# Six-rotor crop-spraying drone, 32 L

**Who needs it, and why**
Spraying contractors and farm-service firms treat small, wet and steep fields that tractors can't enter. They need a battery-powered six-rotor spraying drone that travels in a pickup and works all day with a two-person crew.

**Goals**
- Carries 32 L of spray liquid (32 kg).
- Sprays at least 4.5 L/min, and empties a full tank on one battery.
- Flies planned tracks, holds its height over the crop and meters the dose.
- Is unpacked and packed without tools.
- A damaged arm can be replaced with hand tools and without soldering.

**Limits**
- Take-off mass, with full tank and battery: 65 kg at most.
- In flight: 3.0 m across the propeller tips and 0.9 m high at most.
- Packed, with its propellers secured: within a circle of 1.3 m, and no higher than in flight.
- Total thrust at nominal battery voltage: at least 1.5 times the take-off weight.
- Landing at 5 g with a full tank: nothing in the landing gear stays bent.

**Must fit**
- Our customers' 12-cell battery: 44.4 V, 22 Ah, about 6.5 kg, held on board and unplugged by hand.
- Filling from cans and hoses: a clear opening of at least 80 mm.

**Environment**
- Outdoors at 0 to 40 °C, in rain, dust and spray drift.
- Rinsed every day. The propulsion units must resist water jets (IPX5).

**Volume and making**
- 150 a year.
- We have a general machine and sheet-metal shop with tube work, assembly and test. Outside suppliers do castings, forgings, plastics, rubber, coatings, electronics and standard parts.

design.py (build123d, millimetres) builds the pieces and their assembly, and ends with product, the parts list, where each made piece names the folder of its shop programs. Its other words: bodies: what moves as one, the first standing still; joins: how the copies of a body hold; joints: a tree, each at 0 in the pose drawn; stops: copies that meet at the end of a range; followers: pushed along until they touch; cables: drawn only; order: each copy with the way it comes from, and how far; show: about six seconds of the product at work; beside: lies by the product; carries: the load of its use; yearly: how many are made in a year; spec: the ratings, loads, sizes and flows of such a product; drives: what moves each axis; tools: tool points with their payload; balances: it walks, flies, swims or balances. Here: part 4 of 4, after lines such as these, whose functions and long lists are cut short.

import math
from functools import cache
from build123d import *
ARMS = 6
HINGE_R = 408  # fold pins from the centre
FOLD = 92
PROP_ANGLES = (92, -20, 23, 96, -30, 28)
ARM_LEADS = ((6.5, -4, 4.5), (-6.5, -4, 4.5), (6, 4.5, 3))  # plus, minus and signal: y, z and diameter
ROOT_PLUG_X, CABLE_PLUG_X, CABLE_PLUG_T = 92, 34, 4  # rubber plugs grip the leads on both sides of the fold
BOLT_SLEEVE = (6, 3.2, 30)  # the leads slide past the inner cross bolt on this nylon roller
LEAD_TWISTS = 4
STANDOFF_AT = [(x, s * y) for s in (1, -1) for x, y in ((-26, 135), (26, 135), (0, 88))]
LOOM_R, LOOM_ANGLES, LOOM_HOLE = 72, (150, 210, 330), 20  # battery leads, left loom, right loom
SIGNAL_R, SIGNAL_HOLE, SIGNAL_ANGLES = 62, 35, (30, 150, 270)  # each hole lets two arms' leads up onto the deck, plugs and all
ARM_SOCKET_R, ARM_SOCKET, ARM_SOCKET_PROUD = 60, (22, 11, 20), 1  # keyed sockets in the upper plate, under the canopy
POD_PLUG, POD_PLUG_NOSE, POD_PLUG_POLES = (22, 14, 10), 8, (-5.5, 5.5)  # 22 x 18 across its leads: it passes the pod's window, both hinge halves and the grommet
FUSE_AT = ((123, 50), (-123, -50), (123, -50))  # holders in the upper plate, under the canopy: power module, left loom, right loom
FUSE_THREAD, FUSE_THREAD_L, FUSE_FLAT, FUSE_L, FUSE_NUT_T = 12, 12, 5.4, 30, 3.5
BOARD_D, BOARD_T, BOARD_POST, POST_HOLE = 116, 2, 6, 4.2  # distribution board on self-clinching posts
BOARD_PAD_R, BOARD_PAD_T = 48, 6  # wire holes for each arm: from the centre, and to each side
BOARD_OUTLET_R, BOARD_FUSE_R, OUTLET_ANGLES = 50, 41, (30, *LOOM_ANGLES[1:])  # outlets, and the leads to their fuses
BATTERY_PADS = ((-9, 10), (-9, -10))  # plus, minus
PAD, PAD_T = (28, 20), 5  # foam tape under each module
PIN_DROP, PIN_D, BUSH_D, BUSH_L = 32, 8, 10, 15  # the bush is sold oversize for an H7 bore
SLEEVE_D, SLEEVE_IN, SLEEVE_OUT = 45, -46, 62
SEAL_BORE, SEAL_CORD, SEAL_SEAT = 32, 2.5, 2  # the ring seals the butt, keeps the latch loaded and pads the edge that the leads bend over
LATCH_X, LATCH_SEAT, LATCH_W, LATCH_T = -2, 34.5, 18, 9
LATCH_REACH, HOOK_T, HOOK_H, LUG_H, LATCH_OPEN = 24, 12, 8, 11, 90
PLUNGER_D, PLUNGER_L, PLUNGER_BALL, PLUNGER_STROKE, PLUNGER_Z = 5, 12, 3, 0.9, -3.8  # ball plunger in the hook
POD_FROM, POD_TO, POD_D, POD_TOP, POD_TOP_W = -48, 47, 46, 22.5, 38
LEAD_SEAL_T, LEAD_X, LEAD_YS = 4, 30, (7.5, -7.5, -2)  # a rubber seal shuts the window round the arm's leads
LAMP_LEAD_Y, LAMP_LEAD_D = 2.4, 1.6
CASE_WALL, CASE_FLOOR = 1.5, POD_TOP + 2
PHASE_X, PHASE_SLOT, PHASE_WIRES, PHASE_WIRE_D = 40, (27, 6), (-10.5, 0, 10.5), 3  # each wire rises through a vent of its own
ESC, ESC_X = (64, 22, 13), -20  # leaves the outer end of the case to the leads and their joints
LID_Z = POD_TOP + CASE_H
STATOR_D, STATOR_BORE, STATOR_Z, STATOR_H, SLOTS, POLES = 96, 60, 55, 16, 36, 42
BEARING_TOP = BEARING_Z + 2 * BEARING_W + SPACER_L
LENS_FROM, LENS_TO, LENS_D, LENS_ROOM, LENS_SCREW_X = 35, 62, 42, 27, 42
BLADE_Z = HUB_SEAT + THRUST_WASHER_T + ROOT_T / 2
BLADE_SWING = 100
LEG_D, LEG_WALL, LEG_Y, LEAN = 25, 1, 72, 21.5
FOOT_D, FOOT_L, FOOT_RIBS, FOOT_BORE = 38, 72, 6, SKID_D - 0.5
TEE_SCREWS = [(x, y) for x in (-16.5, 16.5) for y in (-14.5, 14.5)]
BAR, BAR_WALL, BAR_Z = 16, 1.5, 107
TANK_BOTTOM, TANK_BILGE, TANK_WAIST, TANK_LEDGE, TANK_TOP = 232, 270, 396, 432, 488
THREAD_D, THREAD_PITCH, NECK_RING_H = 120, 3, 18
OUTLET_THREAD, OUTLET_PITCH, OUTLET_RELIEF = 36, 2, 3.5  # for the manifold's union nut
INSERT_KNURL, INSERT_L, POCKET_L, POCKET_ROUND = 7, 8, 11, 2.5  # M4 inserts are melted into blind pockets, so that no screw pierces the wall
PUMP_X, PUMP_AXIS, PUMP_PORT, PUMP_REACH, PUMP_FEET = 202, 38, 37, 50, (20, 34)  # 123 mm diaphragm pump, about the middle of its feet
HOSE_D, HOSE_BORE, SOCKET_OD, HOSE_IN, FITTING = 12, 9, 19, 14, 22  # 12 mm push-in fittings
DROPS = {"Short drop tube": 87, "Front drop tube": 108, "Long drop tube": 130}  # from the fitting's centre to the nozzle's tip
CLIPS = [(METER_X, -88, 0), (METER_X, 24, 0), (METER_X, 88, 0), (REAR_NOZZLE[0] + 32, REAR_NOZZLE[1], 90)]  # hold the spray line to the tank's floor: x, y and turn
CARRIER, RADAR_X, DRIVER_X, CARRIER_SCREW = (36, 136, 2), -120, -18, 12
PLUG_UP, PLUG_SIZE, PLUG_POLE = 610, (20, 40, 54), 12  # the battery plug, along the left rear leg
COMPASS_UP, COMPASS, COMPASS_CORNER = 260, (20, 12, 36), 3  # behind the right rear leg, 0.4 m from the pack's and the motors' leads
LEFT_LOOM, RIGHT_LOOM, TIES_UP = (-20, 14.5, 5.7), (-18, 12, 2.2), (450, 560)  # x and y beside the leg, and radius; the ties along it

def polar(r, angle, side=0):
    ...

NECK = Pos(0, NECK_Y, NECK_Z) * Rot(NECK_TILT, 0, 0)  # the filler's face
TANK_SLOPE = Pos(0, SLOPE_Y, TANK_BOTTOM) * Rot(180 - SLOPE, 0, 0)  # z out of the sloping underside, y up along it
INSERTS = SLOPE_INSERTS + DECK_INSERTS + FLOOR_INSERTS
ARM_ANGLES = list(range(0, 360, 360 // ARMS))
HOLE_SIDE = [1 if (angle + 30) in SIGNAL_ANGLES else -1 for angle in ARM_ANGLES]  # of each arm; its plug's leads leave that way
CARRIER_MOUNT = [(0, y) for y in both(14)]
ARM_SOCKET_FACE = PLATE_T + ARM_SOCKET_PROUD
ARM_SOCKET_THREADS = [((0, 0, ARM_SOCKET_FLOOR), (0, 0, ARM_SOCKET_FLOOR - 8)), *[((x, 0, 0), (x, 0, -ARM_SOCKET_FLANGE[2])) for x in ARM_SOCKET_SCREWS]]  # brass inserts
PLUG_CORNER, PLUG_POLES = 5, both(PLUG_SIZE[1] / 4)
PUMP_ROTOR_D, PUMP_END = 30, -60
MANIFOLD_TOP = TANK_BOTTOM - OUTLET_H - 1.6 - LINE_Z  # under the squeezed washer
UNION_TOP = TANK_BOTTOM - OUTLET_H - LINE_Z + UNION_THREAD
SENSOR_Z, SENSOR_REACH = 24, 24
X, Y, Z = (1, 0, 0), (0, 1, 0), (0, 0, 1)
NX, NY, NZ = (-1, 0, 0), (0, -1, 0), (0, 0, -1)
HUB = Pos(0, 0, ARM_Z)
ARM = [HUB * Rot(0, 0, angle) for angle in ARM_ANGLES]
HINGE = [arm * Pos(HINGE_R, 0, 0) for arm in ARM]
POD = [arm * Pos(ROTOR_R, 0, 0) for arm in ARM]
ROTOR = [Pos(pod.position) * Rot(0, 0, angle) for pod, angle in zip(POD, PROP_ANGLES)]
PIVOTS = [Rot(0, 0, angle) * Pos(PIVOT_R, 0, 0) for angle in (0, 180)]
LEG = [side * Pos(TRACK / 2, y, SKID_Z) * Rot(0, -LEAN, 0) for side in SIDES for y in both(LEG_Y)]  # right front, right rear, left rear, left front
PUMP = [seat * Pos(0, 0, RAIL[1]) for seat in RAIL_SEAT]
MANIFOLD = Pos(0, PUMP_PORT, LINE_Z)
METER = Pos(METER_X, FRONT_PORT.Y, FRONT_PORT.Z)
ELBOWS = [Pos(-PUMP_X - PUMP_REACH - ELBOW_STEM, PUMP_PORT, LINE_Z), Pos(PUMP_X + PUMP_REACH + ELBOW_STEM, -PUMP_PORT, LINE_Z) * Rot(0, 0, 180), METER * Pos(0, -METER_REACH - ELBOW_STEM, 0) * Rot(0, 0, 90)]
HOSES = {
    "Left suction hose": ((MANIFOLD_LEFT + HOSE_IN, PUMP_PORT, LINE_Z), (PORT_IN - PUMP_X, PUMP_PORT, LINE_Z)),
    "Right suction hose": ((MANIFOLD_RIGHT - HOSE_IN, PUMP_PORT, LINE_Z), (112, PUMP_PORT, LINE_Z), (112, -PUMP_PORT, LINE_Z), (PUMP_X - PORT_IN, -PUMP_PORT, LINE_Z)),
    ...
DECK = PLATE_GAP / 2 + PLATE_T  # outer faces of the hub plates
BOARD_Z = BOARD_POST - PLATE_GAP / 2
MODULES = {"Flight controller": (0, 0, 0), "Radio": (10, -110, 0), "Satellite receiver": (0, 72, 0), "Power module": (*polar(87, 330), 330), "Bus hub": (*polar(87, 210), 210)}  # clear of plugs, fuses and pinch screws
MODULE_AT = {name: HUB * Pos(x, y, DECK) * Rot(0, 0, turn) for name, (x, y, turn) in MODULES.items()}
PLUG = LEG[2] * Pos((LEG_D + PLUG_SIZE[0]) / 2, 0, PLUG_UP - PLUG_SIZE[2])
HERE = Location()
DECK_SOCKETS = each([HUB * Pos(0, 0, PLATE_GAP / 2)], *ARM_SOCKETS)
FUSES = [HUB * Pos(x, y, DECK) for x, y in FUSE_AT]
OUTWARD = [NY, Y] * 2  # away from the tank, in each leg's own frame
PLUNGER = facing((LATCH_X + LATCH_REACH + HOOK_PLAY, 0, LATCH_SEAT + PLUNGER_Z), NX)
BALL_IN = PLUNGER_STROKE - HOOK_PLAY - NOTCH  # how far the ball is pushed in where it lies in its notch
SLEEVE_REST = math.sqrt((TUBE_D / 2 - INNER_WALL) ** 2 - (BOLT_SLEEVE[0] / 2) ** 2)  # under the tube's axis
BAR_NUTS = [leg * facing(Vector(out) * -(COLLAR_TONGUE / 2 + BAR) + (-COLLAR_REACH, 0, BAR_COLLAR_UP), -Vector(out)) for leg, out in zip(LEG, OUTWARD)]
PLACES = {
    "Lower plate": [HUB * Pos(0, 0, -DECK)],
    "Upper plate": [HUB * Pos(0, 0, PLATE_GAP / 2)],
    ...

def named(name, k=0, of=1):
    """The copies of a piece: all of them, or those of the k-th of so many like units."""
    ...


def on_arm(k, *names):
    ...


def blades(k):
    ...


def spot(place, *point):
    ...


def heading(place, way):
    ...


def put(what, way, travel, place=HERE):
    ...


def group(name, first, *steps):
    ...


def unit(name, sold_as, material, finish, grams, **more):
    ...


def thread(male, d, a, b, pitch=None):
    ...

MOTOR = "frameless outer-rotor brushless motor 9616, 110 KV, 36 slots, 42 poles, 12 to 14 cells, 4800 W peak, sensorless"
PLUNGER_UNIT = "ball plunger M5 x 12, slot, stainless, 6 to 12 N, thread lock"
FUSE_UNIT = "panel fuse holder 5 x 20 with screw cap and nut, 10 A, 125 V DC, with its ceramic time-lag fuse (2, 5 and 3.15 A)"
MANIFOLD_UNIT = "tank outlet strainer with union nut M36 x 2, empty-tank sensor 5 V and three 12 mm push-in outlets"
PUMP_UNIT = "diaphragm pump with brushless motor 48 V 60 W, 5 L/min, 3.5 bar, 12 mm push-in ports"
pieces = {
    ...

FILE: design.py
    **unit("Radio", "2.4 GHz control and telemetry receiver with fan, 12 V 6 W", "ABS", "black plastic", 74),
    **unit("Satellite receiver", "GNSS receiver, 5 V 1 W", "ABS", "black plastic", 45),
    **unit("Compass", "potted compass with self-adhesive saddle for a 25 mm leg, CAN, 5 V 0.2 W, IP67", "ABS", "black plastic", 12),
    **unit("Arm socket", "keyed panel socket with flange and three M3 inserts, two poles of 90 A", "PA6", "#d9a40f plastic", 9, threads=[thread(False, 3, a, b) for a, b in ARM_SOCKET_THREADS]),
    **unit("Pod plug", "keyed angled plug for a centre screw, two poles of 90 A", "PA6", "#d9a40f plastic", 8),
    **unit("Fuse holder", FUSE_UNIT, "PA6", "black plastic", 6, threads=[thread(True, FUSE_THREAD, (0, 0, 0), (0, 0, -FUSE_THREAD_L), 1)]),
    **unit("Fuse holder nut", FUSE_UNIT, "PA6", "black plastic", 0.4, threads=[thread(False, FUSE_THREAD, (0, 0, 0), (0, 0, FUSE_NUT_T), 1)]),
    **unit("Power module", "power module 11 to 60 V in, 5 V 3 A and 12 V 3 A out, fused", "aluminium", "black paint", 41),
    **unit("Bus hub", "CAN bus hub, 12 V 1 W", "ABS", "black plastic", 38),
    **unit("Battery plug", "anti-spark battery plug, two poles of 12 mm, 250 A, 500 A peak", "PA6", "black plastic", 75),
    **{name: {"bought": "cable tie 4.8 x 200, nylon, 220 N", "material": "PA6", "finish": "black plastic", "grams": 1, "flexible": True} for name in ("Plug tie", "Left loom tie", "Right loom tie", "Compass tie")},
    **unit("Hinge bush", "wrapped composite bush 8 x 10 x 15, 250 MPa at rest", "mild steel strip with sintered bronze and PTFE lining", "tin-plated steel", 3.2),
    **unit("Bolt sleeve", "round spacer M3 x 30, bore 3.2, outside 6, nylon", "PA6", "natural white nylon", 0.7),
    "Hinge seal": {"bought": f"ORING {SEAL_BORE}x{SEAL_CORD}", "material": "silicone", "finish": "#a5281c rubber"},
    **unit("Hinge pin", "shoulder screw 8 x 30, M6, ISO 7379, 12.9, black oxide", "alloy steel 12.9", "blackened steel", 19, threads=[thread(True, 6, (0, 0, 0), (0, 0, -11))]),
    **unit("Latch pivot", "shoulder screw 6 x 10, M5, ISO 7379, 12.9, black oxide, thread lock", "alloy steel 12.9", "blackened steel", 6, threads=[thread(True, 5, (0, 0, 0), (0, 0, -9.5))]),
    **unit("Plunger body", PLUNGER_UNIT, "stainless steel 303", "stainless steel", 1.4, threads=[thread(True, PLUNGER_D, (0, 0, -PLUNGER_L), (0, 0, 0))]),
    **unit("Plunger ball", PLUNGER_UNIT, "stainless steel 420, hardened", "stainless steel", 0.11),
    **unit("Stop pin", "slotted spring pin ISO 8752 3 x 10, heavy duty, stainless", "stainless spring steel 301", "stainless steel", 0.33, flexible=True),
    **unit("Latch label", "self-adhesive polyester label 24 x 14, laminated for outdoor use, printed HOLD ARM FIRST", "polyester", "#e3d60f plastic", 0.13),
    **unit("Latch wave washer", "wave spring washer 6.4 x 12, free height 1.6, 40 N at 0.7", "stainless spring steel 301", "stainless steel", 0.2),
    **unit("Blade wave washer", "wave spring washer 12.4 x 21, free height 1.6, 60 N at 0.7", "stainless spring steel 301", "stainless steel", 0.5),
    **unit("Plate grommet", "rubber grommet for a 20 mm hole, 20 x 15, 2 mm panel", "rubber", "black rubber", 2, flexible=True),
    **unit("Signal grommet", "rubber grommet for a 35 mm hole, 35 x 28, 2 mm panel", "rubber", "black rubber", 4.2, flexible=True),
    **unit("Phase wire seal", "three-way rubber cable seal for a 27 x 6 slot in a 3 mm wall", "rubber EPDM", "black rubber", 0.6, flexible=True),
    **unit("Blade washer", "PTFE washer 12.2 x 24 x 1", "PTFE", "white plastic", 0.73),
    **unit("Speed controller", "potted field-oriented speed controller, 12 to 14 cells, supply limited to 80 A, 120 A peak in the phases, with lamp output", "epoxy", "black plastic", 70),
    **unit("Stator", MOTOR, "electrical steel and copper", "copper", 330),
    **unit("Magnet ring", MOTOR, "steel and neodymium", "black paint", 150),
    **unit("Breather valve", "push-in two-way breather valve for a 6 mm hole, opens at 5 mbar", "rubber EPDM", "black rubber", 0.3, flexible=True),
    **unit("Filler strainer", "filler strainer basket 100 mm, 40 mesh", "PP", "white plastic", 22),
    **unit("Outlet washer", "flat sealing washer 20 x 32 x 2, EPDM", "rubber EPDM", "black rubber", 1.2),
    **unit("Manifold", MANIFOLD_UNIT, "PP", "#1b1d24 plastic", 62),
    **unit("Union nut", MANIFOLD_UNIT, "PP", "#1b1d24 plastic", 12, threads=[thread(False, OUTLET_THREAD, (0, 0, UNION_TOP), (0, 0, MANIFOLD_TOP), OUTLET_PITCH)]),
    **unit("Tank washer", "large washer ISO 7093 M6, 18 x 1.6, stainless", "stainless steel 304", "stainless steel", 2.8),
    **unit("Rail washer", "large washer ISO 7093 M4, 12 x 1, stainless", "stainless steel 304", "stainless steel", 0.8),
    **unit("Tank insert", "knurled heat-set insert M4 x 8, 7 over the knurl, for a 6.5 hole, stainless", "stainless steel 303", "stainless steel", 1.6, threads=[thread(False, 4, (0, 0, 0), (0, 0, -INSERT_L))]),
    **unit("Hose clip", "snap-in pipe clip for 12 mm tube, M4", "PP", "#1b1d24 plastic", 2),
    **unit("Strap loop", "strap eye plate for 25 mm webbing, two 5.5 mm holes", "stainless steel 304", "blackened steel", 10),
    **unit("Battery strap", "hook-and-loop battery strap 25 mm", "fabric", "black fabric", 22),
    **unit("Pump body", PUMP_UNIT, "PA6-GF30", "black plastic", 298), **unit("Pump rotor", PUMP_UNIT, "steel", "steel", 90),
    **unit("Terrain radar", "24 GHz terrain radar, CAN, 12 V 1.5 W, IP67", "PC", "#3a3d42 plastic", 60, threads=[thread(False, 3, (x, y, 0), (x, y, -8)) for x, y in CARRIER_MOUNT]),
    **unit("Pump driver", "potted pump driver, two switched outlets and three speed signals, 60 V 5 A", "aluminium", "black paint", 65, threads=[thread(False, 3, (x, y, 0), (x, y, 8)) for x, y in CARRIER_MOUNT]),
    **unit("Driver capacitor", "sleeved capacitor 1000 uF 63 V on leads", "aluminium", "#7a231c plastic", 11),
    **unit("Flow meter", "turbine flow meter 0.3 to 6 L/min, 5 V, with two 12 mm push-in outlets", "acetal (POM)", "black plastic", 35),
    **unit("Plug-in elbow", "push-in elbow with 12 mm stem, 12 mm tube", "acetal (POM)", "#1b1d24 plastic", 14),
    **unit("Union tee", "push-in union tee, 12 mm tube", "acetal (POM)", "#1b1d24 plastic", 20),
    **unit("Union elbow", "push-in union elbow, 12 mm tube", "acetal (POM)", "#1b1d24 plastic", 14),
    **unit("Nozzle", "flat fan nozzle with anti-drip strainer 0.35 bar and barb for 9 mm hose, 1 L/min at 3 bar", "acetal (POM)", "#f26a14 plastic", 8),
    **{name: {"bought": f"polyurethane hose 12 x 9, {name.lower()}", "material": "TPU", "finish": "#e6e3d6 plastic", "tube": HOSE_D, "flexible": True} for name in (*HOSES, *DROPS)},
}

bodies, joints, stops, followers, drives, joins = {"frame": []}, [], [], [], [], []
for k in range(ARMS):
    n, sense = k + 1, -1 if k % 2 else 1
    one = lambda name: f"{name}-{n}"
    bodies[f"arm {n}"] = [
        *on_arm(k, "Outer hinge", "Hinge bush", "Outer tube", "Pod clamp", "Pod pinch screw, thread lock", "Controller case", "Case screw, thread lock", "Speed controller", "Controller lid", "Lid screw, thread lock"),
        on_arm(k, "Cable plug")[1], *on_arm(k, "Phase wire seal", "Pod locating screw, thread lock", "Lead seal", "Lid gasket"),
        *on_arm(k, "Motor base", "Motor screw, thread lock", "Stator", "Bearing outer ring", "Outer spacer", "Lamp lens", "Lamp board", "Lens screw"),
        *on_arm(k, "Hinge pinch screw, thread lock")[2:], on_arm(k, "Hinge cross bolt")[1], on_arm(k, "Hinge cross nut")[1],
    ]
    bodies[f"latch {n}"] = on_arm(k, "Latch", "Latch label", "Plunger body")
    bodies[f"detent {n}"] = [one("Plunger ball")]
    bodies[f"rotor {n}"] = on_arm(k, "Shaft", "Bearing inner ring", "Inner spacer", "Bell", "Magnet ring", "Bell screw, thread lock", "Propeller hub", "Hub screw, thread lock", "Blade washer", "Blade wave washer", "Propeller plate", "Pivot sleeve", "Pivot bolt, thread lock", "Pivot nut")
    joints += [
        {"name": f"latch {n}", "type": "hinge", "on": "frame", "moves": f"latch {n}", "at": spot(HINGE[k], LATCH_X, 0, LATCH_SEAT), "axis": Z, "range": [0, LATCH_OPEN], "holds_by": [one("Latch wave washer"), one("Latch")]},
        {"name": f"detent {n}", "type": "slide", "on": f"latch {n}", "moves": f"detent {n}", "at": spot(HINGE[k] * PLUNGER, 0, 0, 0), "axis": heading(HINGE[k], X), "range": [-round(BALL_IN, 2), round(PLUNGER_STROKE - BALL_IN, 2)]},
        {"name": f"fold {n}", "type": "hinge", "on": "frame", "moves": f"arm {n}", "at": spot(HINGE[k], 0, 0, -PIN_DROP), "axis": heading(HINGE[k], Y), "range": [0, FOLD], "after": {f"latch {n}": LATCH_OPEN}, "holds_by": [one("Latch"), one("Outer hinge")]},
        {"name": f"rotor {n}", "type": "hinge", "on": f"arm {n}", "moves": f"rotor {n}", "at": spot(POD[k], 0, 0, BEARING_TOP), "axis": [0, 0, sense]},
    ]
    stops += [{"joint": f"fold {n}", "at": angle, "between": [one("Outer hinge"), one("Inner hinge")]} for angle in (0, FOLD)]
    stops += [{"joint": f"latch {n}", "at": angle, "between": [one("Latch"), one("Stop pin")]} for angle in (0, LATCH_OPEN)]
    followers.append({"joint": f"detent {n}", "between": [one("Plunger ball"), one("Outer hinge")], "toward": -1})
    drives.append({"joint": f"rotor {n}", "by": [one("Stator"), one("Magnet ring")], "rated": 4.5, "peak": 9, "speed": 25800})  # 4300 rpm at the rated torque on 44.4 V
    for side, blade, eye, washer, pivot in zip("ab", blades(k), on_arm(k, "Blade eye"), on_arm(k, "Blade wave washer"), PIVOTS):
        name = f"blade {n}{side}"
        bodies[name] = [blade, eye]
        joins.append([blade, eye, "overmould"])
        joints.append({"name": name, "type": "hinge", "on": f"rotor {n}", "moves": name, "at": spot(ROTOR[k] * pivot, 0, 0, BLADE_Z), "axis": Z, "range": [-BLADE_SWING, BLADE_SWING], "holds_by": [washer, blade]})
    joins += [[one(a), one(b), how] for a, b, how in (
        ("Root socket", "Inner tube", "clamp"), ("Inner hinge", "Inner tube", "clamp"), ("Outer hinge", "Outer tube", "clamp"), ("Pod clamp", "Outer tube", "clamp"), ("Hinge bush", "Outer hinge", "press"),
        ("Stator", "Motor base", "glue"), ("Magnet ring", "Bell", "glue"), ("Speed controller", "Controller case", "glue"), ("Lamp board", "Lamp lens", "glue"),
        ("Phase wire seal", "Controller lid", "press"), ("Latch label", "Latch", "glue"), ("Stop pin", "Inner hinge", "press"), ("Hinge seal", "Inner hinge", "glue"), ("Lead seal", "Controller case", "press"))]
    joins += [[plug, tube_, "press"] for plug, tube_ in zip(on_arm(k, "Cable plug"), on_arm(k, "Inner tube", "Outer tube"))]
    joins += [[ring_, one("Motor base"), "press"] for ring_ in on_arm(k, "Bearing outer ring")]
for k, pump in enumerate(PUMP):
    name = f"pump {k + 1}"
    bodies[name] = [f"Pump rotor-{k + 1}"]
    joints.append({"name": name, "type": "hinge", "on": "frame", "moves": name, "at": spot(pump, 0, 0, PUMP_AXIS), "axis": heading(pump, Y)})
    drives.append({"joint": name, "by": [f"Pump body-{k + 1}", f"Pump rotor-{k + 1}"], "rated": 0.18, "peak": 0.45, "speed": 18000})
bodies["cap"] = ["Cap-1", "Cap gasket-1", "Breather valve-1"]
joints.append({"name": "cap", "type": "screw", "on": "frame", "moves": "cap", "at": spot(NECK, 0, 0, 0), "axis": heading(NECK, Z), "pitch": THREAD_PITCH, "range": [0, 2160], "comes_out": True})

PUSHED_IN = [
    ("Left suction hose-1", "Manifold-1", "Pump body-1"), ("Right suction hose-1", "Manifold-1", "Pump body-2"), ("Front suction hose-1", "Manifold-1", "Pump body-3"),
    ("Middle spray hose-1", "Flow meter-1", "Union tee-1"), ("Rear spray hose-1", "Union tee-1", "Union elbow-1"),
    ("Plug-in elbow-1", "Pump body-1"), ("Plug-in elbow-2", "Pump body-2"), ("Flow meter-1", "Pump body-3"), ("Plug-in elbow-3", "Flow meter-1"),
    ("Short drop tube-1", "Plug-in elbow-1", "Nozzle-1"), ("Short drop tube-2", "Plug-in elbow-2", "Nozzle-2"), ("Short drop tube-3", "Union elbow-1", "Nozzle-3"),
    ("Front drop tube-1", "Plug-in elbow-3", "Nozzle-4"), ("Long drop tube-1", "Union tee-1", "Nozzle-5"),
]
joins += [[first, other, "press"] for first, *others in PUSHED_IN for other in others]  # push-in fittings hold by a collet and seal by an O-ring, nozzles by their barbs
for k in range(len(LEG)):
    joins += [[clamp, f"Leg-{k + 1}", "clamp"] for clamp in named("Leg clamp", k, len(LEG))]
    joins += [[f"{name}-{k + 1}", f"Skid-{k // 2 + 1}", how] for name, how in (("Skid tee", "clamp"), ("Tee cap", "clamp"), ("Foot", "press"))]
joins += [[pad, other, "glue"] for pad, module in zip(named("Tape pad"), MODULES) for other in ("Upper plate-1", f"{module}-1")]  # by the tape's own adhesive
joins += [[post, "Lower plate-1", "press"] for post in named("Board post")]  # hardened posts that clinch in the 7075 sheet
joins += [[insert, "Tank-1", "press"] for insert in named("Tank insert")]  # pressed in hot
joins += [[clip, hose, "clamp"] for clip, hose in zip(named("Hose clip"), ["Middle spray hose-1"] + ["Rear spray hose-1"] * (len(CLIPS) - 1))]
joins += [[upper, lower, "rests"] for lower, upper in zip(named("Blade holder"), named("Blade holder")[1:])]
joins += [["Neck ring-1", "Tank-1", "weld"], ["Outlet boss-1", "Tank-1", "weld"]]  # spin-welded on their flanges
joins += [["Cap gasket-1", "Cap-1", "press"], ["Breather valve-1", "Cap-1", "press"], ["Filler strainer-1", "Neck ring-1", "rests"], ["Driver capacitor-1", "Pump driver-1", "glue"]]
joins += [["Plug tie-1", "Leg-3", "tie"], ["Plug tie-1", "Battery plug-1", "tie"], ["Compass tie-1", "Leg-2", "tie"], ["Compass tie-1", "Compass-1", "tie"], ["Compass-1", "Leg-2", "glue"]]
joins += [[tie, leg, "tie"] for name, leg in (("Left loom tie", "Leg-4"), ("Right loom tie", "Leg-2")) for tie in named(name)]
joins += [["Battery strap-1", loop, "tie"] for loop in named("Strap loop")]  # it runs through the eyes and closes on itself by hook and loop


def arm_steps(k):
    """Each arm is built on the bench, from the pod inward, over the controller's leads."""
    n, pod = k + 1, POD[k]
    one = lambda name: f"{name}-{n}"
    bearings = list(zip(on_arm(k, "Bearing outer ring"), on_arm(k, "Bearing inner ring")))
    flanks = lambda name: [put(screw, way, 20, pod) for screw, way in zip(on_arm(k, name), (NY, Y))]
    half = lambda i, name: named(name, 2 * k + i, 2 * ARMS)  # on the inner or the outer side of the fold
    bolted = lambda i: [put(half(i, "Hinge cross bolt"), Z, 60), put(half(i, "Hinge cross nut"), NZ, 15), put(half(i, "Hinge pinch screw, thread lock"), Z, 25)]
    return [
        group(
            f"motor {n}", one("Motor base"), put(list(bearings[0]), NZ, 35), put(on_arm(k, "Outer spacer", "Inner spacer"), NZ, 30), put(list(bearings[1]), NZ, 20), put(one("Shaft"), NZ, 40), put(one("Stator"), Z, 30),
            put(one("Controller lid"), NZ, 15), put(one("Phase wire seal"), NZ, 10), put(one("Lid gasket"), NZ, 10)),
        group(f"bell {n}", one("Bell"), put(one("Magnet ring"), NZ, 15)),
        group(f"lamp {n}", one("Lamp lens"), put(one("Lamp board"), NX, 10, pod)),
        group(
            f"pod {n}", one("Pod clamp"), put(one("Controller case"), Z, 20), put(on_arm(k, "Case screw, thread lock"), Z, 30), put(one("Speed controller"), Z, 25),
            put(f"@lamp {n}", X, 25, pod), *flanks("Lens screw"), put(one("Lead seal"), Z, 30), put(f"@motor {n}", Z, 20),
            put(on_arm(k, "Lid screw, thread lock"), NZ, 30), put(on_arm(k, "Motor screw, thread lock"), Z, 45), put(f"@bell {n}", Z, 35), put(one("Bell screw, thread lock"), Z, 20)),
        group(
            f"outer arm {n}", one("Outer tube"), put(f"@pod {n}", X, 110, pod), *flanks("Pod locating screw, thread lock"), put(on_arm(k, "Pod pinch screw, thread lock"), NY, 30, pod),
            put(half(1, "Cable plug"), NX, 35, pod), put(one("Outer hinge"), NX, 60, pod), put(one("Hinge bush"), Y, 45, pod), *bolted(1)),
        group(
            f"arm {n}", one("Inner tube"), put(one("Inner hinge"), X, 65, pod), put(one("Hinge seal"), X, 10, pod),
            {"put": [one("Bolt sleeve")], "path": [[0, 0, round(SLEEVE_REST - BOLT_SLEEVE[2] / 2, 2)], [40 * v for v in heading(pod, X)]]}, *bolted(0),
            put(f"@outer arm {n}", X, 40, pod), put(one("Hinge pin"), Y, 55, pod), put(one("Hinge nut"), NY, 20, pod), put(half(0, "Cable plug"), NX, 30, pod), put(one("Stop pin"), Z, 15)),
        put(f"@arm {n}", X, 110, pod),
        group(f"latch {n}", one("Latch"), put(on_arm(k, "Plunger body", "Plunger ball"), X, 20, pod), put(one("Latch label"), Z, 10)), put(f"@latch {n}", Z, 20),
    ]


def propeller_hub_steps(k):
    n = k + 1
    return [group(f"propeller hub {n}", f"Propeller hub-{n}", put(on_arm(k, "Pivot bolt, thread lock"), NZ, 45)), put(f"@propeller hub {n}", Z, 20)]


def blade_steps(name):
    blade, eye = bodies[name]
    return [group(name, eye, put(blade, Z, 20)), put(f"@{name}", Z, 40)]  # the blade is moulded round its eye


def leg_steps(k):
    n, leg, out = k + 1, LEG[k], OUTWARD[k]
    inward = tuple(-Vector(out))
    (upper, lower), bolts, nuts = named("Leg clamp", k, len(LEG)), named("Leg bolt", k, len(LEG)), named("Leg nut", k, len(LEG))
    return [
        group(
            f"leg {n}", f"Leg-{n}", put(upper, Z, 330, leg), put(lower, NZ, 130, leg),
            put(named("Clamp locating screw, thread lock", k, len(LEG)), out, 15, leg), put(named("Clamp screw, thread lock", k, len(LEG)), out, 25, leg),
            put(f"Skid tee-{n}", NZ, 55, leg), put(bolts[1], out, 50, leg), put(nuts[1], inward, 15, leg)),
        put(f"@leg {n}", NZ, 65, leg), put(bolts[0], out, 50, leg), put(nuts[0], inward, 15, leg),
    ]


def pump_steps(k):
    n = k + 1
    return [put([f"Pump body-{n}", f"Pump rotor-{n}"], Z, 20, PUMP[k]), put(named("Pump screw, thread lock", k, len(PUMP)), Z, 20, PUMP[k])]


SKIRT_FIXINGS, CANOPY_FIXINGS = slice(len(STANDOFF_AT)), slice(len(STANDOFF_AT), None)
SHELL_SCREWS = named("Shell screw, nylon patch")
# The looms and the leads of sockets and fuses are soldered to the board before it is coated. Each controller's plug is led through the pod's window, the tubes and
# both hinge halves before the cross bolts go in, and up through the deck as its arm slides home; the slit seals close round the leads. Each motor's phase wires
# are joined in the open case before its lid goes down. The order lists only pieces
order = [
    {"put": ["Lower plate-1"]}, put(named("Board post"), NZ, 15), put(named("Plate grommet"), Z, 10), put(named("Shell post")[SKIRT_FIXINGS], NZ, 15), put(named("Hub standoff"), Z, 15), put(named("Leg web"), Z, 15),
    put(named("Root socket"), Z, 20), put([screw for k in range(ARMS) for screw in on_arm(k, "Root screw, thread lock")[:4]], NZ, 20), put("Distribution board-1", Z, 60), put(named("Board screw, thread lock"), Z, 15),
    group(
        "deck", "Upper plate-1", put(named("Shell post")[CANOPY_FIXINGS], Z, 15), put(named("Post nut"), NZ, 10), put(named("Signal grommet"), Z, 10),
        put(named("Fuse holder"), Z, 40), put(named("Fuse holder nut"), NZ, 35), put(named("Arm socket"), NZ, 10), put(named("Flange screw, nylon patch"), Z, 15)),
    put("@deck", Z, 20), put(named("Standoff screw, thread lock"), Z, 20), put([screw for k in range(ARMS) for screw in on_arm(k, "Root screw, thread lock")[4:]], Z, 20),
    group("skirt", "Skirt-1", put(named("Loom grommet"), NZ, 10), *[put(f"Arm grommet-{k + 1}", X, 10, ARM[k]) for k in range(ARMS)]),
    put("@skirt", NZ, 80), put(named("Shell washer")[SKIRT_FIXINGS], NZ, 10), put(SHELL_SCREWS[SKIRT_FIXINGS], NZ, 15),
    *[put(f"Leg socket-{k + 1}", NZ, 35, leg) for k, leg in enumerate(LEG)], put(named("Socket screw, thread lock"), Z, 75), *[step for k in range(len(LEG)) for step in leg_steps(k)],

    group(
        "tank", "Tank-1", *[put(insert, Z, 20, place) for insert, place in zip(named("Tank insert"), INSERTS)], put("Neck ring-1", Z, 15, NECK), put("Outlet boss-1", NZ, 15),
        put(named("Strap loop"), Z, 15), put(named("Deck screw, thread lock"), Z, 25), {"put": ["Battery strap-1"], "in_place": "threaded"},
        put(named("Tank rail"), NZ, 150), put(named("Wing sleeve"), Z, 110), put(named("Tank washer"), Z, 100), put(named("Tank bolt, thread lock"), Z, 130),
        put("Outlet washer-1", NZ, 10), put(["Manifold-1", "Union nut-1"], NZ, 25), put(named("Hose clip"), NZ, 15), put(named("Clip screw, thread lock"), NZ, 35),
        put(named("Pump rail")[4:], Z, 15, TANK_SLOPE), put(named("Rail washer")[8:], Z, 10, TANK_SLOPE), put(named("Front rail screw, thread lock"), Z, 30, TANK_SLOPE), *pump_steps(2)),
    put("@tank", NZ, 560), *[put(f"Tank rail screw, thread lock-{k + 1}", OUTWARD[k], 25, LEG[k]) for k in range(len(LEG))],
    group("radar", "Carrier plate-1", put("Terrain radar-1", NZ, 10), put(named("Module screw, nylon patch")[:2], Z, 15)),
    group("driver", "Carrier plate-2", put("Pump driver-1", Z, 10), put(named("Module screw, nylon patch")[2:], NZ, 15), put("Driver capacitor-1", NX, 10)),
    group(
        "boom", "Crossbar-1", put("Crossbar-2", Y, 20), put(named("Crush sleeve")[:-4], Z, 20), put(named("Crush sleeve")[-4:], NY, 20), put(named("Rail pad"), Z, 10), put(named("Pump rail")[:4], Z, 15), put(named("Rail washer")[:8], Z, 10), put(named("Rail bolt"), Z, 45), put(named("Rail nut"), NZ, 15),
        put("@radar", Z, 45), put("@driver", Z, 20), put(named("Carrier bolt") + named("Driver bolt"), Z, 50), put(named("Carrier nut"), NZ, 30), *pump_steps(1)),
    put("@boom", NZ, 220),
    *[put(f"Crossbar bolt-{k + 1}", OUTWARD[k], 45, LEG[k]) for k in range(len(LEG))],
    *[put(f"Crossbar {name}-{k + 1}", Z, 15, place) for k, place in enumerate(BAR_NUTS) for name in ("washer", "nut")],
    *[step for s in range(2) for step in (put(f"Skid-{s + 1}", NZ, 25, LEG[2 * s]), put(named("Tee cap", s, 2), NZ, 20, LEG[2 * s]))],
    *[{"put": [screw], "path": [[v * 27 for v in heading(place, Z)], [v * 60 for v in heading(place, (0, y, 0))]]} for screw, place, (x, y) in zip(named("Tee screw, thread lock"), PLACES["Tee screw, thread lock"], TEE_SCREWS * len(LEG))],
    *[put(f"Foot-{k + 1}", X, FOOT_L + 5, place) for k, place in enumerate(PLACES["Foot"])],
    put("Left suction hose-1", NX, 20), {"put": ["Pump body-1", "Pump rotor-1"], "path": [[-HOSE_IN - 2, 0, 0], [0, 0, 5], [0, -220, 0]]}, pump_steps(0)[1],
    put("Flow meter-1", X, 25), *[put(f"Plug-in elbow-{k + 1}", NX, 20, elbow) for k, elbow in enumerate(ELBOWS)],
    {"put": ["Right suction hose-1", "Front suction hose-1"], "in_place": "threaded"},  # each is led to its place and bent into both fittings
    {"put": ["Middle spray hose-1"], "in_place": "threaded"}, put("Union tee-1", Y, 18), {"put": ["Rear spray hose-1"], "in_place": "threaded"}, put("Union elbow-1", NX, 20),
    put([copy for name in DROPS for copy in named(name)], NZ, 20), put(named("Nozzle"), NZ, 20),
    *[step for k in range(ARMS) for step in arm_steps(k)], put(named("Locating screw, thread lock"), Z, 15), put(named("Root pinch screw, thread lock"), Z, 40),
    put(named("Pod plug"), Z, 15), put(named("Plug screw, nylon patch"), Z, 30),
    put(named("Latch wave washer"), Z, 15), put(named("Latch pivot"), Z, 30),
    put(named("Tape pad"), Z, 10), put([f"{name}-1" for name in MODULES], Z, 25), put("Battery plug-1", X, 20, LEG[2]), put("Compass-1", Y, 20),
    {"put": ["Plug tie-1", "Compass tie-1", *named("Left loom tie"), *named("Right loom tie")], "in_place": "tied"},
    put("Canopy-1", Z, 50), put(named("Shell washer")[CANOPY_FIXINGS], Z, 15), put(SHELL_SCREWS[CANOPY_FIXINGS], Z, 20),
    put("Filler strainer-1", Z, 90, NECK), group("cap", "Cap-1", put("Cap gasket-1", NZ, 25, NECK), put("Breather valve-1", Z, 15, NECK)), put("@cap", Z, 25, NECK),
    *[step for k in range(ARMS) for step in propeller_hub_steps(k)], put(named("Hub screw, thread lock"), Z, 35), put(named("Pivot sleeve"), Z, 35), put(named("Blade washer"), Z, 30),
    *[step for name in bodies if name.startswith("blade") for step in blade_steps(name)], put(named("Blade wave washer"), Z, 20), put(named("Propeller plate"), Z, 20), put(named("Pivot nut"), Z, 15),
    *[put(holder, Z, 10) for holder in named("Blade holder")],
]


def cable(d, finish, *points):
    """Each point: its body, the frame that it is given in, where, and which way the cable runs there."""
    return {"d": d, "finish": finish, "through": [[body, spot(place, *point), heading(place, way)] for body, place, point, way in points]}


# Supply rails
# 44.4 V, 165 A in hover: the 12-cell 22 Ah pack (strapped on the tank for flight -> battery plug -> two 6 AWG leads -> distribution board.
#     Up to 480 A for seconds. The pack carries its own protection; pulling the plug cuts every drive, and the remote control disarms them.
#   44.4 V, 27 A each: distribution board -> arm socket in the upper plate -> pod plug -> two unbroken 10 AWG leads through the arm -> speed controller -> three phase wires -> stator.
#     Each controller limits what it draws to 80 A. The peak torque takes 104 A in the phases, which flows only while it speeds the rotor up from under 3000 rpm.
#     A rotor lifts 94 N in hover, 160 N flat out on 44.4 V and 200 N on a full pack.
#   44.4 V, 3 A: board -> fuse holder, 5 A -> left loom -> pump driver -> left and front pumps; 1.5 A: board -> fuse holder, 3.15 A -> right loom -> right pump.
#   44.4 V, 1 A: board -> fuse holder, 2 A -> power module -> 5 V for flight controller, satellite receiver, compass, flow meter and empty-tank sensor; 12 V for bus hub, radio and radar.
#   12 V, 70 mA from each speed controller -> its lamp board.
# Signals: flight controller -> one lead through each arm -> speed controller (no encoder or brake); bus hub -> left loom -> radar -> pump driver -> compass.
#   The driver sets the front pump by the flow meter, and runs each side pump, which has one nozzle to its three, at a third of that speed; a pump's
#   current shows a blocked nozzle, and the sensor in the manifold an empty tank.
# The arm leads wear braided sleeves across the fold; these and the plugs on the modules' leads aren't drawn
RED, DARK = "red rubber", "black rubber"
BOARD_TOP, MODULE_Z, ESC_END = BOARD_Z + BOARD_T, DECK + PAD_T + 7, ESC_X + ESC[0] / 2


def twisted(y, z):
    """The leads lie twisted in the inner tube, which stores the slack that the fold takes up."""
    first, last, steps = ROOT_PLUG_X + 10, HINGE_R + SLEEVE_IN - 20, 4 * LEAD_TWISTS
    points = []
    for step in range(steps + 1):
        u, v = polar(y, 90 * step, z)
        rate = 2 * math.pi * LEAD_TWISTS / (last - first) * (0 < step < steps)
        points.append(((first + (last - first) * step / steps, u, v), (1, -v * rate, u * rate)))
    return points


cables = []
for k in range(ARMS):
    arm, hinge, pod, outer = ARM[k], HINGE[k], POD[k], f"arm {k + 1}"
    s, socket, deck_hole = HOLE_SIDE[k], DECK_SOCKETS[k], arm * Rot(0, 0, 30 * HOLE_SIDE[k])
    for (y, z, d), lead_y in zip(ARM_LEADS, LEAD_YS):
        if z < 0:
            pole, plug_z = POD_PLUG_POLES[y > 0], ARM_SOCKET_FACE + POD_PLUG[2] / 2
            cables.append(cable(d, DARK, ("frame", arm, (BOARD_PAD_R, math.copysign(BOARD_PAD_T, y), BOARD_TOP), Z), ("frame", socket, (pole, 0, ARM_SOCKET_FACE - ARM_SOCKET[2]), Z)))
            start = [("frame", socket, (pole, v, plug_z), Y) for v in (POD_PLUG[1] / 2, 12)] + [("frame", deck_hole, (SIGNAL_R + 0.7 * s * pole, -s * (4 + 0.3 * s * pole), 19), NZ)]
            end = (ESC_END, math.copysign(ESC[1] / 2 - 2.5, y), CASE_FLOOR + 10.5)
        else:
            edge = 26.5 if k > 3 else 41
            start = [("frame", deck_hole, (edge, -2 * s, MODULE_Z), X), ("frame", deck_hole, (SIGNAL_R - 9, -2 * s, DECK - 3), NZ), ("frame", arm, (60, 12 * s, 3), (1, -0.7 * s, -0.1))]
            end = (ESC_END, lead_y, CASE_FLOOR + 7)
        cables.append(cable(
            d, DARK, *start, ("frame", arm, (ROOT_PLUG_X - 3, y, z), X), *[("frame", arm, *point) for point in twisted(y, z)], ("frame", hinge, (SLEEVE_IN, y, z), X), (outer, hinge, (CABLE_PLUG_X, y, z), X),
            (outer, hinge, (SLEEVE_OUT, y, z), X), (outer, pod, (2 * POD_FROM, y, z), X), (outer, pod, (LEAD_X - 16, y, z), X), (outer, pod, (LEAD_X, lead_y, z + 14), Z), (outer, pod, (LEAD_X, lead_y, POD_TOP), Z), (outer, pod, end, NX)))
    phase_z = CASE_FLOOR + ESC[2] - 2
    cables += [cable(PHASE_WIRE_D, DARK, (outer, pod, (ESC_END, y / 3, phase_z), X), (outer, pod, (PHASE_X - 10, y / 2, phase_z), X), (outer, pod, (PHASE_X, y, LID_Z + 1), Z), (outer, pod, (PHASE_X, y, STATOR_Z - 3), Z)) for y in PHASE_WIRES]
    cables.append(cable(LAMP_LEAD_D, DARK, (outer, pod, (ESC_END, LAMP_LEAD_Y, CASE_FLOOR + 7), X), *[(outer, pod, (LEAD_X, LAMP_LEAD_Y, z), NZ) for z in (CASE_FLOOR, 6)], (outer, pod, (LENS_FROM, 0, 0), X)))


def frame_cable(d, finish, *points):
    return cable(d, finish, *[("frame", *point) for point in points])


def loom_hole(angle, side=0, z=-DECK, way=NZ):
    return (HUB * Rot(0, 0, angle), (LOOM_R, side, z), way)


for (x, y), s, pole, colour in zip(BATTERY_PADS, (1, -1), PLUG_POLES, (RED, DARK)):
    cables.append(frame_cable(
        7, colour, (HUB, (x, y, BOARD_TOP), Z), (HUB * Rot(0, 0, LOOM_ANGLES[0]), (42, -s * 4, 12), X), loom_hole(LOOM_ANGLES[0], -s * 3.7, -16), loom_hole(LOOM_ANGLES[0], -s * 3.7, -44),
        (HUB, (-104, 106 + s * 6, -104), (-1, 1, 0)), (PLUG, (6, pole - 40, PLUG_SIZE[2] + 24), (0, 1, 0.6)), (PLUG, (0, pole, PLUG_SIZE[2]), NZ)))
for angle, fuse, (x, y) in zip(OUTLET_ANGLES, FUSES, FUSE_AT):  # two cores, to the fuse and back
    sector, side = HUB * Rot(0, 0, angle), -math.copysign(12, x * y)
    cables.append(frame_cable(3.5, RED, (sector, (BOARD_FUSE_R, 0, BOARD_TOP), Z), (sector, (64, side, -6), X), (sector, (116, side, -16), X), (fuse, (0, 0, -FUSE_L), Z)))
POWER_MODULE, BUS_HUB, FRONT_HOLE = MODULE_AT["Power module"], MODULE_AT["Bus hub"], HUB * Rot(0, 0, SIGNAL_ANGLES[2])
DRIVER_Z = BAR_Z + BAR / 2 + CARRIER[2] + 8
left_leg = lambda y: [(LEG[3], (LEFT_LOOM[0], LEFT_LOOM[1] + y, up), NZ) for up in (580, 440, 340)]
cables += [
    frame_cable(6, DARK, (HUB * Rot(0, 0, LOOM_ANGLES[1]), (BOARD_OUTLET_R, 0, BOARD_TOP), Z), (HUB * Rot(0, 0, LOOM_ANGLES[1]), (60, -3, 4), X), loom_hole(LOOM_ANGLES[1], -3, -16), loom_hole(LOOM_ANGLES[1], -3, -46), *left_leg(-2.5),
                (HERE, (-200, -92, 232), (0.4, 0, -1)), (HERE, (-110, -84, 178), (1, 0, -0.4)), (HERE, (DRIVER_X, -42, DRIVER_Z), Y)),
    frame_cable(4, DARK, (BUS_HUB, (-6, 20, MODULE_Z - DECK), Y), (HUB, (-24, -75, MODULE_Z + 4), X), (FRONT_HOLE, (SIGNAL_R + 10, 0, DECK - 3), NZ), (HUB, (-20, -70, -12), (-1, 0.3, 0)), (HUB, (-48, -50, -11), (-1, 1, 0)),
                loom_hole(LOOM_ANGLES[1], 3), loom_hole(LOOM_ANGLES[1], 3, -46), *left_leg(3.5),
                (HERE, (-196, -98, 226), (0.4, 0, -1)), (HERE, (-150, -60, 150), (0.3, 0.8, -0.6)), (HERE, (RADAR_X - 21, 0, 100), X)),
    frame_cable(4, DARK, (HUB * Rot(0, 0, LOOM_ANGLES[2]), (BOARD_OUTLET_R, 0, BOARD_TOP), Z), (HUB * Rot(0, 0, LOOM_ANGLES[2]), (61, 0, -2), X), loom_hole(LOOM_ANGLES[2], 0, -16), loom_hole(LOOM_ANGLES[2], 0, -46),
                (LEG[1], (*RIGHT_LOOM[:2], 580), NZ), (LEG[1], (*RIGHT_LOOM[:2], 340), NZ), (LEG[1], (-22, 12, 200), NZ), (PUMP[1], (0, PUMP_END, PUMP_AXIS - 12), Y)),
    frame_cable(4, DARK, (HERE, (DRIVER_X - 8, -42, DRIVER_Z), NY), (HERE, (-100, -90, 134), NX), (HERE, (-180, -96, 150), (-1, 0, 0.3)), (PUMP[0], (0, PUMP_END, PUMP_AXIS - 12), Y)),
    frame_cable(4, DARK, (HERE, (DRIVER_X + 8, -42, DRIVER_Z), NY), (HERE, (-56, -190, 186), (0, -1, 0.7)), (PUMP[2], (30, -90, PUMP_AXIS), NX), (PUMP[2], (0, PUMP_END, PUMP_AXIS - 12), Y)),
    frame_cable(3, DARK, (HERE, (DRIVER_X + 17, -30, DRIVER_Z), X), (HERE, (50, -100, 150), (0.4, -1, 0.3)), (METER, (0, 0, -13), Z)),
    frame_cable(2, DARK, (HERE, (DRIVER_X, 42, DRIVER_Z), Y), (HERE, (20, 86, 132), X), (HERE, (180, 92, 150), (1, 0, 0.2)), (PUMP[1], (0, PUMP_END, PUMP_AXIS - 12), Y)),
    frame_cable(3, DARK, (HERE, (DRIVER_X + 10, 42, DRIVER_Z), Y), (HERE, (30, 80, 128), X), (HERE, (250, 100, 140), (1, 0, 0.3)), (LEG[1], (-6, 22, 190), Z), (LEG[1], (0, LEG_D / 2 + 6, COMPASS_UP - COMPASS[2] / 2), Z)),
    frame_cable(2, DARK, (HERE, (DRIVER_X + 8, -10, DRIVER_Z + 8), Z), (MANIFOLD, (0, -SENSOR_REACH, SENSOR_Z), Y)),
    frame_cable(3, DARK, (HERE, (DRIVER_X - 17, 10, DRIVER_Z), NX), (HERE, (RADAR_X + 21, 0, 100), NX)),
    frame_cable(4, RED, (HUB * Rot(0, 0, OUTLET_ANGLES[0]), (BOARD_OUTLET_R, 0, BOARD_TOP), Z), loom_hole(SIGNAL_ANGLES[0], 0, DECK, Z), (HUB, (88, 10, MODULE_Z + 5), (0.3, -1, 0)), (POWER_MODULE, (10, 17, MODULE_Z - DECK), NY)),
    frame_cable(3, DARK, (POWER_MODULE, (-27, 0, MODULE_Z - DECK), NX), (HUB, (36, -18, MODULE_Z), NX)),
    frame_cable(3, DARK, (BUS_HUB, (-29, 0, MODULE_Z - DECK), NX), (HUB, (-36, -18, MODULE_Z), X)),
    frame_cable(3, DARK, (HUB, (10, -86, MODULE_Z), Y), (HUB, (10, -26.5, MODULE_Z), Y)),
    frame_cable(3, DARK, (HUB, (0, 46, MODULE_Z), NY), (HUB, (0, 26.5, MODULE_Z), NY)),
]

PUMPING = {f"pump {k + 1}": 2880 for k in range(len(PUMP))}
ACROSS = [(ARM_ANGLES[k] + 90 - PROP_ANGLES[k] + 90) % 180 - 90 for k in range(ARMS)]  # turns each hub across its arm
INWARD = [90 if (ARM_ANGLES[k] + 90 - PROP_ANGLES[k] - ACROSS[k]) % 360 == 0 else -90 for k in range(ARMS)]
show = [
    {"light": True, "move": {**{f"rotor {k + 1}": 1800 + ACROSS[k] * (-1) ** k for k in range(ARMS)}, **PUMPING}, "seconds": 3, "steady": True},
    {"move": {**{f"blade {k + 1}{side}": INWARD[k] * s for k in range(ARMS) for side, s in zip("ab", (1, -1))}, **{f"latch {k + 1}": LATCH_OPEN for k in range(ARMS)}}, "seconds": 1.2},
    {"move": {f"fold {k + 1}": FOLD for k in range(ARMS)}, "seconds": 1.8},
]

product = {
    "name": "Hexacopter agricultural spraying drone, 32 L",
    "yearly": 150,
    "pieces": pieces,
    "bodies": bodies,
    "joins": joins,
    "joints": joints,
    "stops": stops,
    "followers": followers,
    "drives": drives,
    "tools": [{"on": "Tank-1", "at": [0, 0, TANK_WAIST - 30], "payload_kg": 32}],
    "balances": True,
    "beside": named("Blade holder"),
    "cables": cables,
    "order": order,
    "show": show,
    "carries": [{"on": ["Tank-1"], "newtons": 380}],  # 32 L of liquid and the pack
    "spec": {
        "grams": 19500,
        "volts": 44.4, "watts": 7300, "use": "outdoor, wet", "celsius": [0, 40], "rpm": 3200,
        "loads": [{"on": "Propeller hub-1", "newtons": 216, "way": Z}],  # the most that a rotor of this size lifts
        "flows": [{"of": "water", "bar": 3.5, "in": [0, PUMP_PORT, TANK_BOTTOM - 2], "out": spot(place, 0, 0, -25), "bore": 4} for place in PLACES["Nozzle"]],
    },
}
